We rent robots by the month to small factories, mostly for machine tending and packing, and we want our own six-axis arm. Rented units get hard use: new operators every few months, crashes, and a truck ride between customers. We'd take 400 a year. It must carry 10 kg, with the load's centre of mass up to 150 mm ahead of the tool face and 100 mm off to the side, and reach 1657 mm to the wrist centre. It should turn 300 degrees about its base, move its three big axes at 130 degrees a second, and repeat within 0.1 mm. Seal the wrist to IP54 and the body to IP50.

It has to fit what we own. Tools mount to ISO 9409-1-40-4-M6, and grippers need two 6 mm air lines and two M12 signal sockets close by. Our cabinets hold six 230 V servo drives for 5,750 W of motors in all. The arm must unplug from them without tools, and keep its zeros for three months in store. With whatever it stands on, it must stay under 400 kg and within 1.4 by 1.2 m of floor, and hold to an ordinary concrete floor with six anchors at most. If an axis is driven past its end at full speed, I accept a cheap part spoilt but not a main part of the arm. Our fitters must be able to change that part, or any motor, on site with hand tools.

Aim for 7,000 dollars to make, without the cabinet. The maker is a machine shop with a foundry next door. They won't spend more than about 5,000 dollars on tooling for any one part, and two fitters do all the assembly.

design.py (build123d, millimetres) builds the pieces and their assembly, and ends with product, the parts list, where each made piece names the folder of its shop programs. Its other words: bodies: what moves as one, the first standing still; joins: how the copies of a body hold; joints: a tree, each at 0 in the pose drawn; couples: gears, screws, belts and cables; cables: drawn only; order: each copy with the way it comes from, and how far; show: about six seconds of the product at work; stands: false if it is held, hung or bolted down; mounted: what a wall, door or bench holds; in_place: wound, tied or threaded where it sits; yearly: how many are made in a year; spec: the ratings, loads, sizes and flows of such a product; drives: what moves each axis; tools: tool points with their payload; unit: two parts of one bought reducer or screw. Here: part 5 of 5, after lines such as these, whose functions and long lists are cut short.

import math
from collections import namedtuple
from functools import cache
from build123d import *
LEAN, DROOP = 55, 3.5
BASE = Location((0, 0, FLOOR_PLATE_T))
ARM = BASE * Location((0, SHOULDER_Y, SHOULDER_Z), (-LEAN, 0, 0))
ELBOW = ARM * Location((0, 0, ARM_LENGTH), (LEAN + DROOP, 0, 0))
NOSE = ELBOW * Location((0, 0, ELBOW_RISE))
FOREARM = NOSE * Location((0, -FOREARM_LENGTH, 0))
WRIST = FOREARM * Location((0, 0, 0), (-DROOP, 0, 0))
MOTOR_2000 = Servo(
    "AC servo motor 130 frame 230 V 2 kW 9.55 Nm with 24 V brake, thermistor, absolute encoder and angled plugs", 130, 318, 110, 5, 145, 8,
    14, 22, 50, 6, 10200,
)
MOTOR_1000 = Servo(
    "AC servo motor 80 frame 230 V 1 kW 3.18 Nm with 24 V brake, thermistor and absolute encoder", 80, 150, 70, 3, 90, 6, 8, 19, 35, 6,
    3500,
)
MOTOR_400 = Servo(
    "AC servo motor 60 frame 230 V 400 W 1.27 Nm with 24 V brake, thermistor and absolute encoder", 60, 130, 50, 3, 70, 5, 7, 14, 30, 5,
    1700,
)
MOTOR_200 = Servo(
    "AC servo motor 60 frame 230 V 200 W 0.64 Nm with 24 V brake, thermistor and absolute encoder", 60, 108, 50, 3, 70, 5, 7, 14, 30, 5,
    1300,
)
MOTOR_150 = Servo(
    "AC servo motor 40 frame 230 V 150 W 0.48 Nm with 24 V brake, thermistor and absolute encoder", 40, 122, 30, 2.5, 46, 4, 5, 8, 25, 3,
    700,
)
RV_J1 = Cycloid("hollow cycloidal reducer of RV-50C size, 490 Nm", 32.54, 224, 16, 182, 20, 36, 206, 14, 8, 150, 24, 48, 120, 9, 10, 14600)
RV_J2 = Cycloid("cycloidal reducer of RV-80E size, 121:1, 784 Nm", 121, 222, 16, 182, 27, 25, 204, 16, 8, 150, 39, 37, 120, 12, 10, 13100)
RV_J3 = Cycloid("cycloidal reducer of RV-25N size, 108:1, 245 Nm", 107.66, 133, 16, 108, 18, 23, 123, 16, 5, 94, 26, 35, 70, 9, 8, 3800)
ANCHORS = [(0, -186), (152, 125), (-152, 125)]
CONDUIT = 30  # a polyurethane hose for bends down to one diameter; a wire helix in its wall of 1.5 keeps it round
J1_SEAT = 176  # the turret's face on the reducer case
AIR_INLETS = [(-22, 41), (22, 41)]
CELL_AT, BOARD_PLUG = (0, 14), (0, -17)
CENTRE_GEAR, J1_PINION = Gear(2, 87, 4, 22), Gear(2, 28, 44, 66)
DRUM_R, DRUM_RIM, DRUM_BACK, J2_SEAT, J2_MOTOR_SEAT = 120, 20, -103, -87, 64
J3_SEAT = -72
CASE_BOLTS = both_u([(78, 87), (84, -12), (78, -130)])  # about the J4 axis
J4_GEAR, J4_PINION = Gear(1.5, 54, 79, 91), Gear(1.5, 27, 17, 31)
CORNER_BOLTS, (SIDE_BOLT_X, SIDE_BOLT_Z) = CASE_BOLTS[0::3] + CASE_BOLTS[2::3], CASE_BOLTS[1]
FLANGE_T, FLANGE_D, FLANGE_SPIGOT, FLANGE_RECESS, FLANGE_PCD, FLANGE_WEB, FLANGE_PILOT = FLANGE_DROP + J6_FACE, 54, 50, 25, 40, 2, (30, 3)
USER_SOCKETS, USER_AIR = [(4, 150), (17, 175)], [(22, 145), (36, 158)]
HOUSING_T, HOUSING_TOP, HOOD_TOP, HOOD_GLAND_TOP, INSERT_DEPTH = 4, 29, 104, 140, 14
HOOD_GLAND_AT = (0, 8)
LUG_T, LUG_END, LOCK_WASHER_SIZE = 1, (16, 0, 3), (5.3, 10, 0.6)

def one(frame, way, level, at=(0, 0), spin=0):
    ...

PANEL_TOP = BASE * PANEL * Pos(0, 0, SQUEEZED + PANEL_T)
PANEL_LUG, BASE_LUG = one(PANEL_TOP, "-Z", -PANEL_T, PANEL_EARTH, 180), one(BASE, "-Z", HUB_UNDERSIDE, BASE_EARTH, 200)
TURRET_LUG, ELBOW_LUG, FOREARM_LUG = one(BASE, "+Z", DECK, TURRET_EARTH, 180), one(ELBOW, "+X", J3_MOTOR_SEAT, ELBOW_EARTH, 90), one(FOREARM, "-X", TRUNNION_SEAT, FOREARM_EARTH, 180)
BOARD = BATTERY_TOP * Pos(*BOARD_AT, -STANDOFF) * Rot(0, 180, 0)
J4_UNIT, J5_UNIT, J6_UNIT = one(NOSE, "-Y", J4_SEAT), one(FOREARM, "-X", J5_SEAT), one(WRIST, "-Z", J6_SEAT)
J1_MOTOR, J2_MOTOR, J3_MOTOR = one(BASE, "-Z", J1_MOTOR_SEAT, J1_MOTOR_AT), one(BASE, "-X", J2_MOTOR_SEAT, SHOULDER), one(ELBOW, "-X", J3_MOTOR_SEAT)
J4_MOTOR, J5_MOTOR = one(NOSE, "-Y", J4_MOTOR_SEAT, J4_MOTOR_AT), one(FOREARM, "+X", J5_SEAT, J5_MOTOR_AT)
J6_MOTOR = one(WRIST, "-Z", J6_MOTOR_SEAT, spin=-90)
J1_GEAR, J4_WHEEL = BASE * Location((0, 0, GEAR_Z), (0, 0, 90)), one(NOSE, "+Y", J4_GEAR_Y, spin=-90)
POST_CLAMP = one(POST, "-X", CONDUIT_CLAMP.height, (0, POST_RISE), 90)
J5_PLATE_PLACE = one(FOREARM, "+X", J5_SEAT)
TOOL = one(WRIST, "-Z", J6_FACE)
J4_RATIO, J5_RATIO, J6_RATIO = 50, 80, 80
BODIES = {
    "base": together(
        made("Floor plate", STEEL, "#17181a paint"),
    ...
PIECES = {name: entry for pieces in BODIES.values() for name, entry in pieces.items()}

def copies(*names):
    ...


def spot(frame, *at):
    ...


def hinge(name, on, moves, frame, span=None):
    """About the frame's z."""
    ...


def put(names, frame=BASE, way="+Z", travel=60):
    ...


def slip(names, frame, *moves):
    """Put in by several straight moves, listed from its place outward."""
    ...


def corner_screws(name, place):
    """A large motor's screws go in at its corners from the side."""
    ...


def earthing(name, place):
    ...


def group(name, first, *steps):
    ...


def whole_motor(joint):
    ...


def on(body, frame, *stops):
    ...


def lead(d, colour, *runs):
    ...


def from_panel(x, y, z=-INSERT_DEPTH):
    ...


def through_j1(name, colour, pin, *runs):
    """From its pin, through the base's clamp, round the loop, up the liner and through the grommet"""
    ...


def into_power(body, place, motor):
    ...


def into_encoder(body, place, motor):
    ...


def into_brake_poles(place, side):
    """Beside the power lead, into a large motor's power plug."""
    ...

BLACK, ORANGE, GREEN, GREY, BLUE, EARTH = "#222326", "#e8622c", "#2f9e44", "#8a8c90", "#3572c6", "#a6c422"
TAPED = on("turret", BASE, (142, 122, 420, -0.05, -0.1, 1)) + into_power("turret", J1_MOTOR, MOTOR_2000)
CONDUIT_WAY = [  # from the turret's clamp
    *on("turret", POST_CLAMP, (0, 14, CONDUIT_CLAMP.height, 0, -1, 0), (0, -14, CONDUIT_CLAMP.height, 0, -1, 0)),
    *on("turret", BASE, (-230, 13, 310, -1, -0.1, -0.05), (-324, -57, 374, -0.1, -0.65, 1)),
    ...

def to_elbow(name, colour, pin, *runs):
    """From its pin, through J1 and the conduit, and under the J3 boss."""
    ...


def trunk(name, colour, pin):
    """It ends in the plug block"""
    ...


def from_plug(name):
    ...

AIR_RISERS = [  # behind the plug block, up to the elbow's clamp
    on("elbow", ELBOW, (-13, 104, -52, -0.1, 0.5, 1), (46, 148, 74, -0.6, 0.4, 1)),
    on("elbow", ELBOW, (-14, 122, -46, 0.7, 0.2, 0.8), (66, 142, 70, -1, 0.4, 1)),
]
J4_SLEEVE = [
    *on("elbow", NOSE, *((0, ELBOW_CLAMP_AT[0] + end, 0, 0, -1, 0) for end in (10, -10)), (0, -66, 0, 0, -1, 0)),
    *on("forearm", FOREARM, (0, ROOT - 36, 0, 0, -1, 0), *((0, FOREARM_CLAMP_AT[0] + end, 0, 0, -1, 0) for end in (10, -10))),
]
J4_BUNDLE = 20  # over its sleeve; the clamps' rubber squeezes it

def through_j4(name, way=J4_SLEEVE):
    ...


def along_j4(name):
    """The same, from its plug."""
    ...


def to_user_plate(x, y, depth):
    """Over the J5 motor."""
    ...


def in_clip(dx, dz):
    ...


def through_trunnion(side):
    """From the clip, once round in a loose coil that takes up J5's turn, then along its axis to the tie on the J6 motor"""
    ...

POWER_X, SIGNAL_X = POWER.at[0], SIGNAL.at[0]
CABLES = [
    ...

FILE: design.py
    lead(
        20, BLACK, on("base", PANEL_TOP, (POWER_X, HOOD_GLAND_AT[1], HOOD_GLAND_TOP, 0, 0, 1)),
        on(
            "base", BASE, (-55, 472, 226, 1, 0.5, 0.1), (66, 482, 170, 0.3, 0, -1), (36, 484, 50, -0.5, 0.05, -1),
            (-60, 490, -10, -1, 0, 0), (-200, 490, -10, -1, 0, 0),
        ),
    ),
    # earth
    lead(4.5, EARTH, from_panel(POWER_X + 8, 36), on("base", PANEL_LUG, (44, 3, 28, -1, 0, -0.3), (*LUG_END, -1, 0, 0))),
    lead(
        4.5, EARTH, from_panel(POWER_X - 8, -36), on("base", BASE, (-92, 140, 78, 0.4, -1, 0)),
        on("base", BASE_LUG, (44, 0, 20, -0.8, 0, -1), (*LUG_END, -1, 0, 0)),
    ),
    through_j1("earth", EARTH, (POWER_X - 8, 36), on("turret", BASE, (28, 24, 300, 1, 0.2, 0)), on("turret", TURRET_LUG, (*LUG_END, -1, 0, 0))),
    to_elbow(
        "elbow earth", EARTH, (POWER_X + 8, -36), on("elbow", ELBOW, (-10, 86, 0, 0, 0, 1), (8, 58, 78, 0.6, -1, 0.8), (33, 18, 92, 0, -1, 0)),
        on("elbow", ELBOW_LUG, (*LUG_END, -1, 0, 0)),
    ),
    lead(
        3, EARTH, along_j4("forearm earth"), on("forearm", FOREARM, (-34, 228, 20, -1, -1, 0.2), (-75, 176, 21, 0, -1, 0)), in_clip(-3.4, 0),
        on("forearm", FOREARM, (-70, 84, -8, 0, 0, -1)), on("forearm", FOREARM_LUG, (*LUG_END, -1, 0, 0)),
    ),
    # battery board to the signal connector, with slack to lift the cover
    lead(
        6, GREY, on("base", BOARD, (*BOARD_PLUG, 10, 0, 0, 1), (-28, -17, 40, -1, 0, 0), (-56, 10, 42, 0, 1, 0), (-84, 36, 38, -1, 0, 0)),
        on("base", PANEL_TOP, (SIGNAL_X - 8, 26, -INSERT_DEPTH, 0, 0, 1)),
    ),
    # J1: power and brake, whose spare length lies in a loop, taped together into the power plug; encoder with thermistor
    through_j1(
        "J1 power", ORANGE, (POWER_X + 8, -20),
        on("turret", BASE, (62, 16, 318, 1, 0.3, 0), (126, 76, 316, 0.3, 1, 0.1), (144, 124, 370, 0, 0.1, 1)), TAPED,
    ),
    lead(20, BLACK, TAPED),  # the tape
    through_j1(
        "J1 brake", BLACK, (POWER_X - 8, -20),
        on(
            "turret", BASE, (52, 26, 310, 1, 0.2, 0), (118, 80, 304, 0.3, 1, 0.1), (132, 124, 372, 0.1, 0, 1),
            (146, 104, 436, 0.3, -1, 0.9), (150, 30, 474, -0.4, -1, 0.4), (104, -4, 486, -1, -0.1, 0.1), (74, 24, 480, 0, 1, -0.1),
            (104, 52, 480, 1, 0.5, -0.2), (136, 88, 450, 0.1, 1, 0),
        ),
        into_brake_poles(J1_MOTOR, 6),
    ),
    through_j1(
        "J1 encoder", GREEN, (SIGNAL_X - 8, -24),
        on(
            "turret", BASE, (44, 34, 322, 1, 0.1, 0.1), (108, 90, 320, 0.3, 1, 0.1), (136, 140, 378, 0.1, 0.1, 1),
            (150, 134, 470, 0.3, -0.1, 1), (170, 112, 535, 0, -0.5, 1), (144, 74, 574, -0.9, -0.8, 0.3), (86, 38, 583, -1, -0.1, 0.05),
        ),
        into_encoder("turret", J1_MOTOR, MOTOR_2000),
    ),
    # J2: the same three
    through_j1(
        "J2 power", BLACK, (POWER_X + 8, -4), on("turret", BASE, (60, -14, 338, 1, -0.1, 0.3), (175, -16, 385, 1, 0, 1)),
        into_power("turret", J2_MOTOR, MOTOR_2000),
    ),
    through_j1(
        "J2 brake", BLACK, (POWER_X - 8, -4), on("turret", BASE, (57, -12, 347, 1, -0.1, 0.3), (169, -16, 392, 1, 0, 1)),
        into_brake_poles(J2_MOTOR, -7),
    ),
    through_j1(
        "J2 encoder", BLACK, (SIGNAL_X - 8, -10),
        on("turret", BASE, (40, -26, 320, 1, -0.1, 0.3), (270, -70, 380, 1, -0.1, 0), (342, -84, 360, 1, -0.3, -0.1)),
        into_encoder("turret", J2_MOTOR, MOTOR_2000),
    ),
    # the conduit, and the trunks that it takes to the elbow
    lead(CONDUIT, BLACK, CONDUIT_WAY),
    trunk("power trunk", ORANGE, (POWER_X, 16)),
    trunk("encoder trunk", GREEN, (SIGNAL_X, 6)),
    trunk("user trunk", GREY, (SIGNAL_X + 8, 22)),
    # J3 to J6: power with brake (orange), encoder (green)
    lead(7, ORANGE, from_plug("J3 power"), on("elbow", ELBOW, (92, 64, -10, 1, -0.5, 0.3)), into_power("elbow", J3_MOTOR, MOTOR_1000)),
    lead(
        4.5, GREEN, from_plug("J3 encoder"), on("elbow", ELBOW, (104, 84, -22, 1, 0.1, 0.3), (150, 74, -2, 1, -0.5, 0.2)),
        into_encoder("elbow", J3_MOTOR, MOTOR_1000),
    ),
    lead(
        6, ORANGE, from_plug("J4 power"),
        on("elbow", ELBOW, (76, 50, 58, -0.6, -0.9, 1), (64, 0, 102, -0.2, -1, 1), (52, -26, 134, -0.5, -0.1, 1)),
        into_power("elbow", J4_MOTOR, MOTOR_400),
    ),
    lead(
        4.5, GREEN, from_plug("J4 encoder"), on("elbow", ELBOW, (80, 48, 50, 0.1, -0.4, 0.9), (68, 44, 104, -0.2, -0.1, 0.8)),
        into_encoder("elbow", J4_MOTOR, MOTOR_400),
    ),
    lead(6, ORANGE, along_j4("J5 power"), on("forearm", FOREARM, (19, 233, -2, 0, -1, 0)), into_power("forearm", J5_MOTOR, MOTOR_200)),
    lead(4.5, GREEN, along_j4("J5 encoder"), into_encoder("forearm", J5_MOTOR, MOTOR_200)),
    lead(5, ORANGE, along_j4("J6 power"), through_trunnion(-1), into_power("wrist", J6_MOTOR, MOTOR_150)),
    lead(
        4.5, GREEN, along_j4("J6 encoder"), through_trunnion(1), on("wrist", WRIST, (-9, 43, 47, 0.1, 0.3, 1)),
        into_encoder("wrist", J6_MOTOR, MOTOR_150),
    ),
    lead(J4_BUNDLE, BLACK, J4_SLEEVE),  # the braided sleeve that keeps all these lines off the J4 tube
    # the user's two signal cables, and two air lines, each in one length from the base
    *(lead(5, GREY, along_j4(f"user {k + 1}"), to_user_plate(*at, 8)) for k, at in enumerate(USER_SOCKETS)),
    *(
        to_elbow(f"air {k + 1}", BLUE, AIR_INLETS[k], AIR_RISERS[k], through_j4(f"air {k + 1}"), to_user_plate(*at, 14))
        for k, at in enumerate(USER_AIR)
    ),
]

# Joint, rated and peak torque, speed.
# Rated: the lesser of the reducer's rating and motor torque x ratio x 0.8 (cycloidal) or 0.7 (strain wave); peak: the reducer's.
# At long reach the controller eases J2's starts and stops, to keep the tilt on J1's bearing under its 1764 Nm; it bears 3528 in an emergency.
RATINGS = [("J1", 490, 1225, 163), ("J2", 784, 1960, 148), ("J3", 245, 612, 223), ("J4", 76, 216, 250), ("J5", 35, 96, 270), ("J6", 24, 51, 337)]

product = {
    "name": "Six-axis industrial robot, 10 kg",
    "yearly": 400,
    "pieces": {name: entry for name, (_, entry) in PIECES.items()},
    "bodies": {body: copies(*pieces) for body, pieces in BODIES.items()},
    "joins": [
        *([copy, "Battery cover-1", "press"] for copy in copies("Standoff")),
        *([copy, "Floor plate-1", "press"] for copy in copies("Base dowel")),
        *([copy, "Elbow housing-1", "press"] for copy in copies("Gear case dowel")),
        *([copy, "Gear case-1", "press"] for copy in copies("J4 plate dowel")),
        *([f"{a}-1", f"{b}-1", "press"] for a, b in [
            ("J1 cable tube", "Base"), ("J4 cable tube", "Forearm"), ("Tensioner anvil", "Forearm"),
            ("J1 lip seal", "Turret"), ("J1 buffer", "Stop post"), ("Tool flange dowel", "Tool flange"), ("J5 lip seal", "Wrist body"),
            ("J1 carrier dowel", "Base"), ("J2 carrier dowel", "Lower arm"), ("J3 carrier dowel", "Lower arm"), ("J4 lip seal", "J4 motor plate"),
            ("J1 bearing inner ring", "Centre gear"), ("J4 bearing inner ring", "J4 gear"), ("J5 bearing outer ring", "Wrist body")]),
        ["J6 cable tie-1", "J6 motor stator-1", "tie"],
        ["J5 dust ring-1", "Wrist body-1", "glue"],
        *([copy, "Base-1", "glue"] for copy in copies("Base plug")),  # anaerobic thread sealant
    ],
    # Ranges count from the pose as drawn: J2 leans 70 back to 95 forward, J5 bends 115 each way from straight.
    # They are the controller's. Buffers meet beyond them: J1 at 167 each way, J2 at 72 back and 98 forward, J3 at -161.5 and 2.
    # The three wrist axes have the controller's limit alone.
    "joints": [
        hinge("J1", "base", "turret", BASE * Pos(0, 0, J1_SEAT), [-165, 165]),
        hinge("J2", "turret", "lower arm", one(ARM, "+X", J2_SEAT), [LEAN - 70, LEAN + 95]),
        hinge("J3", "lower arm", "elbow", one(ELBOW, "+X", J3_SEAT), [-159, 1]),
        hinge("J4", "elbow", "forearm", J4_UNIT * Pos(0, 0, 35), [-180, 180]),
        hinge("J5", "forearm", "wrist", one(WRIST, "+X", 0), [-115 - (90 - DROOP), 115 - (90 - DROOP)]),
        hinge("J6", "wrist", "flange", J6_UNIT * Pos(0, 0, 21), [-360, 360]),
        hinge("J1 centre gear", "turret", "J1 centre gear", J1_GEAR),
        hinge("J1 rotor", "turret", "J1 rotor", J1_MOTOR),
        hinge("J2 rotor", "turret", "J2 rotor", J2_MOTOR),
        hinge("J3 rotor", "elbow", "J3 rotor", J3_MOTOR),
        hinge("J4 gear", "elbow", "J4 gear", J4_UNIT),
        hinge("J4 rotor", "elbow", "J4 rotor", J4_MOTOR),
        hinge("J5 input", "forearm", "J5 input", J5_PLATE_PLACE),
        hinge("J5 rotor", "forearm", "J5 rotor", J5_MOTOR),
        hinge("J6 rotor", "wrist", "J6 rotor", J6_MOTOR),
    ],
    "couples": [
        {"follows": "J1 centre gear", "drive": "J1", "ratio": -RV_J1.ratio, "between": ["J1 reducer input-1", "J1 reducer carrier-1"], "unit": True},
        {"follows": "J1 rotor", "drive": "J1 centre gear", "ratio": CENTRE_GEAR.teeth / J1_PINION.teeth, "between": ["J1 pinion-1", "Centre gear-1"]},
        {"follows": "J2 rotor", "drive": "J2", "ratio": -RV_J2.ratio, "between": ["J2 reducer input-1", "J2 reducer carrier-1"], "unit": True},
        {"follows": "J3 rotor", "drive": "J3", "ratio": RV_J3.ratio, "between": ["J3 reducer input-1", "J3 reducer carrier-1"], "unit": True},
        {"follows": "J4 gear", "drive": "J4", "ratio": -J4_RATIO, "between": ["J4 wave generator-1", "J4 reducer output-1"], "unit": True},
        {"follows": "J4 rotor", "drive": "J4 gear", "ratio": -J4_GEAR.teeth / J4_PINION.teeth, "between": ["J4 pinion-1", "J4 gear-1"]},
        {"follows": "J5 input", "drive": "J5", "ratio": -J5_RATIO, "between": ["J5 wave generator-1", "J5 reducer output-1"], "unit": True},
        {"follows": "J5 rotor", "drive": "J5 input", "between": ["Motor pulley-1", "Reducer pulley-1"], "belt": "Belt-1"},
        {"follows": "J6 rotor", "drive": "J6", "ratio": -J6_RATIO, "between": ["J6 wave generator-1", "J6 reducer output-1"], "unit": True},
    ],
    "drives": [
        {"joint": joint, "by": [f"{joint} motor stator-1", f"{joint} motor rotor-1"], "rated": rated, "peak": peak, "speed": speed, "brake": True}
        for joint, rated, peak, speed in RATINGS
    ],
    "tools": [{"on": "Tool flange-1", "at": spot(TOOL, 0, 0, FLANGE_T), "payload_kg": 10}],
    "cables": CABLES,
    "order": [
        {"put": ["Floor plate-1"]},
        put("Base dowel"),
        group(
            "base", "Base", put("Stop post"), put("Stop screw", way="-Y"), put("J1 buffer"), put("Base plug"),
            put("J1 carrier O-ring"), put("J1 carrier dowel"),
            put("J1 outlet plug", way="-X"), *earthing("Base", BASE_LUG),
            put("Base clamp", way="-Z", travel=90), put("Base clamp screw", way="-Z", travel=90),
        ),
        group(
            "J1 reducer", "J1 reducer case, J1 reducer carrier, J1 reducer input", put("J1 case O-ring"), put("Centre gear"),
            put("Centre gear screw"), put("J1 bearing outer ring, J1 bearing inner ring"), put("J1 bearing spring"),
        ),
        group(
            "pedestal", "Turret", put("J1 lip seal", way="-Z", travel=120),
            put("@J1 reducer", way="-Z", travel=120), put("J1 case screw", way="-Z"),
            put("@base", way="-Z", travel=100), put("J1 carrier screw", way="-Z", travel=180), put("J1 cable tube", way="-Z", travel=300),
            put("J1 liner", way="-Z", travel=150), put("J1 liner screw", way="-Z", travel=120),
        ),
        put("@pedestal"),
        *(
            slip(f"Anchor {part}-{k}", BASE, (0, 0, 72), (2 * x, 2 * y * (not x), 0))
            for part in ("washer", "bolt") for k, (x, y) in enumerate(ANCHORS, 1)
        ),
        group(
            "panel", "Connector plate", put("Air union", PANEL_TOP), put("Connector housing, Connector hood, Hood gland", PANEL_TOP),
            put("Power housing, Power hood, Power gland", PANEL_TOP), put("Connector screw", PANEL_TOP),
            put("Plate earth washer", PANEL_TOP), put("Plate earth screw", PANEL_TOP), put("Plate earth lug", PANEL_LUG),
            put("Plate earth nut", PANEL_LUG),
        ),
        put("Connector gasket", PANEL_TOP), put("@panel", PANEL_TOP), put("Connector plate screw", PANEL_TOP),
        group("battery", "Battery cover", put("Standoff", PANEL_TOP), put("Battery board", BOARD), put("Board screw", BOARD)),
        put("Battery gasket", PANEL_TOP), put("@battery", PANEL_TOP), put("Battery cover screw", PANEL_TOP),
        group("harness post", "Harness post", put("Turret clamp", POST_CLAMP), put("Turret clamp screw", POST_CLAMP)),
        *(slip(name, BASE, (0, 0, 30), (0, 240, 30)) for name in ("J1 grommet", "Grommet retainer")), put("Grommet screw", travel=40),
        put("Turret grease plug", travel=30), *earthing("Turret", TURRET_LUG),
        group("J1 motor", whole_motor("J1"), put("J1 pinion", J1_MOTOR), put("J1 pinion washer", J1_MOTOR), put("J1 pinion screw", J1_MOTOR)),
        put("J1 motor O-ring"), put("@J1 motor", travel=120), *corner_screws("J1 motor screw", J1_MOTOR),
        slip("@harness post", BASE, (0, 0, 4), (0, 180, 0)), put("Harness post screw"),
        put("J2 case O-ring", way="-X"), put("J2 reducer case, J2 reducer carrier", way="-X", travel=200), put("J2 case screw", way="-X"),
        group("J2 motor", whole_motor("J2"), put("J2 reducer input", J2_MOTOR), put("J2 draw bolt", J2_MOTOR, travel=130)),
        put("J2 motor O-ring", way="+X"), put("@J2 motor", way="+X", travel=200), *corner_screws("J2 motor screw", J2_MOTOR),
        group(
            "lower arm", "Lower arm", put("J2 buffer", ARM, "+X"), put("J2 buffer screw, Lug screw", ARM, "+X"),
            put("J2 carrier dowel, J3 carrier dowel", ARM, "+X"),
            put("J2 carrier O-ring, J3 carrier O-ring", ARM, "+X"), put("Arm clamp, Arm grease plug", ARM, "-X"), put("Arm clamp screw", ARM, "-X"),
        ),
        put("@lower arm", way="-X", travel=100), put("J2 screw ring", way="-X"), put("J2 carrier screw", way="-X"),
        group(
            "J3 motor", whole_motor("J3"), put("J3 motor O-ring", J3_MOTOR), put("J3 reducer input", J3_MOTOR),
            put("J3 draw bolt", J3_MOTOR, travel=90),
        ),
        group(
            "harness plate", "Harness plate", put("Plug block", way="-X"), put("Plug block screw", way="+X"), put("Elbow clamp", way="-X"),
            put("Elbow clamp screw", way="+X"),
        ),
        group(
            "elbow", "Elbow housing", put("Gear case dowel", ELBOW, "-Y"), put("J3 case O-ring", way="-X"),
            put("J3 reducer case, J3 reducer carrier", way="-X", travel=160),
            put("J3 case screw", way="-X"), slip("@harness plate", ELBOW, (28, 0, 0), (22, -60, 0), (0, 0, -60), (100, 0, 0)),
            put("Harness plate screw", way="+X", travel=100), put("@J3 motor", way="+X", travel=200), put("J3 motor screw", way="+X", travel=100),
            put("J3 grease plug", way="+X", travel=100), *earthing("Elbow", ELBOW_LUG), put("Elbow gland", ELBOW, "-Y"),
            put("Gland screw", ELBOW, "-Y"), put("J3 buffer-1", ELBOW, "-Z"), put("J3 buffer screw-1", ELBOW, "-Z"),
        ),
        put("@elbow", way="+X"), put("J3 screw ring", way="-X"), put("J3 carrier screw", way="-X", travel=80),
        group(
            "wrist body", "Wrist body", put("J5 bearing outer ring, J5 bearing inner ring", way="-X"), put("J5 lip seal", way="-X"),
            put("J5 dust ring", way="-X"),
        ),
        group(
            "J5 motor", "J5 motor plate", put("Tensioner locknut", FOREARM, "+Y", 20), put("Tensioner screw", FOREARM, "+Y", 30),
            put(whole_motor("J5"), way="-X"), put("J5 motor screw", way="-X"),
            put("Motor pulley", way="+X"), put("Motor pulley screw", FOREARM, "-Y", 20),
        ),
        group(
            "J5 reducer", "J5 reducer case, J5 reducer output, J5 wave generator", put("Reducer pulley", way="+X"),
            put("Reducer pulley screw", FOREARM, "-Y", 20),
        ),
        group(
            "J4 motor", whole_motor("J4"), put("J4 motor O-ring", J4_MOTOR), put("J4 pinion", J4_MOTOR), put("J4 pinion washer", J4_MOTOR),
            put("J4 pinion screw", J4_MOTOR),
        ),
        group("J4 drive", "J4 motor plate", put("J4 lip seal", NOSE, "-Y"), put("@J4 motor", NOSE, "+Y"), put("J4 motor screw", NOSE, "+Y", 150)),
        group("J4 gear", "J4 gear", put("J4 bearing outer ring, J4 bearing inner ring", NOSE, "+Y")),
        group("J6 motor", whole_motor("J6"), put("J6 motor O-ring", J6_MOTOR)),
        group("tool flange", "Tool flange", put("Tool flange dowel", TOOL, "-Z")),
        group("gear case", "Gear case", put("J4 plate dowel", NOSE, "+Y"), put("J4 case O-ring", NOSE, "-Y")),
        group("user plate", "User plate", put("Signal socket", FOREARM), put("Capped socket", FOREARM), put("Air elbow", FOREARM)),
        group("bracket", "Conduit bracket", put("Conduit fitting", way="-X"), put("Fitting locknut", way="+X", travel=30)),
        group(
            "upper arm", "Forearm", put("J4 cable tube", FOREARM, "+Y"), put("Tensioner anvil", way="+X"),
            slip("Forearm clamp", FOREARM, (2, 0, 0), (0, -100, 0), (150, 0, 0)), put("Forearm clamp screw", way="-X"),
            put("@wrist body", FOREARM, "-Y", 140), put("@J5 reducer", way="+X", travel=80), put("J5 case screw", way="+X"),
            put("J5 output screw", way="-X", travel=150),
            put("Trunnion", way="-X"), put("Trunnion screw", way="-X"), *earthing("Forearm", FOREARM_LUG),
            put("Lead clip", way="-X"), put("Lead clip screw", way="-X"),
            put("@J6 motor", WRIST, travel=160), put("J6 motor screw", WRIST, travel=150),
            {"put": ["J6 cable tie-1"], "in_place": "tied"},
            put("J6 wave generator", WRIST, "-Z"), put("J6 input screw", WRIST, "-Z"),
            put("J6 case O-ring", WRIST, "-Z"), put("J6 reducer case, J6 reducer output", WRIST, "-Z"),
            put("J6 case screw", WRIST, "-Z"), put("@tool flange", WRIST, "-Z"),
            put("Tool flange screw", WRIST, "-Z"),
            put("Cap gasket", WRIST), put("Wrist cap", WRIST), put("Wrist cap screw", WRIST),
            put("@J5 motor", way="+X", travel=170),
            {"put": ["Belt-1"], "in_place": "wound"},  # it is endless, and goes over the pulleys while the motor is slid in
            put("J5 plate washer", way="+X"), put("J5 plate screw", way="+X"), put("J4 output O-ring", FOREARM, "+Y", 230),
            put("J4 reducer case, J4 reducer output, J4 wave generator", FOREARM, "+Y", 230), put("J4 output screw", FOREARM, "+Y"),
            put("@gear case", NOSE, "+Y", 220), put("J4 case screw", NOSE, "+Y", 160), put("@J4 gear", NOSE, "+Y", 150),
            put("J4 bearing spring", NOSE, "+Y"), put("@J4 drive", NOSE, "+Y"), put("J4 plate screw", NOSE, "+Y"),
            put("J4 grease plug", NOSE, "-Y", 30), put("J4 outlet plug", way="-X"),
            put("J3 buffer-2", ELBOW, "-Z"), put("J3 buffer screw-2", ELBOW, "-Z"),
        ),
        put("@upper arm", NOSE, "-Y", 160),
        *(
            slip(f"Gear case bolt-{k}", NOSE, (0, -32.8, 0), (2 * x, 0, 0) if z == SIDE_BOLT_Z else (0, -160, 0))
            for k, (x, z) in enumerate(CASE_BOLTS, 1)
        ),

        put("Hatch gasket", ELBOW, "+Y"), put("Elbow hatch", ELBOW, "+Y"), put("Hatch screw", ELBOW, "+Y"),
        slip("@bracket", NOSE, (0, -90, 0), (260, 0, 0)), put("Bracket screw", NOSE, "-Y", 80),
        put("Pad gasket", way="+X"), put("Pad cover", way="+X"), put("Pad screw", way="+X"),
        put("User gasket", FOREARM), put("@user plate", FOREARM), put("User plate screw", FOREARM),
        put("Motor gasket", way="+X", travel=110), put("Motor cover", way="+X", travel=110), put("Motor cover screw", way="+X"),
        put("Belt gasket", way="+X"), put("Belt cover", way="+X"), put("Belt cover screw", way="+X"),
        put("Cable gasket", way="-X"), put("Cable cover", way="-X"), put("Cable cover screw", way="-X"),
    ],
    "show": [
        {"move": {"J1": -50, "J2": 85, "J3": -45, "J5": -40, "J6": 45}, "seconds": 1.5},
        {"move": {"J2": 105, "J3": -48, "J5": -57}, "seconds": 0.6},
        {"move": {"J2": 60, "J3": -55, "J5": -5}, "seconds": 0.7},
        {"move": {"J1": 115, "J2": 80, "J3": -85, "J4": 90, "J5": -40, "J6": -180}, "seconds": 1.7},
        {"move": {"J1": 0, "J2": 0, "J3": 0, "J4": 0, "J5": 0, "J6": 0}, "seconds": 1.7},
    ],
    "stands": False,
    "mounted": ["Floor plate-1"],  # by four anchors that belong to the site
    "spec": {"grams": 348000, "volts": 230, "watts": 5750, "ip": 54, "mates": [["Tool flange-1", "PCD 40"]]},
}
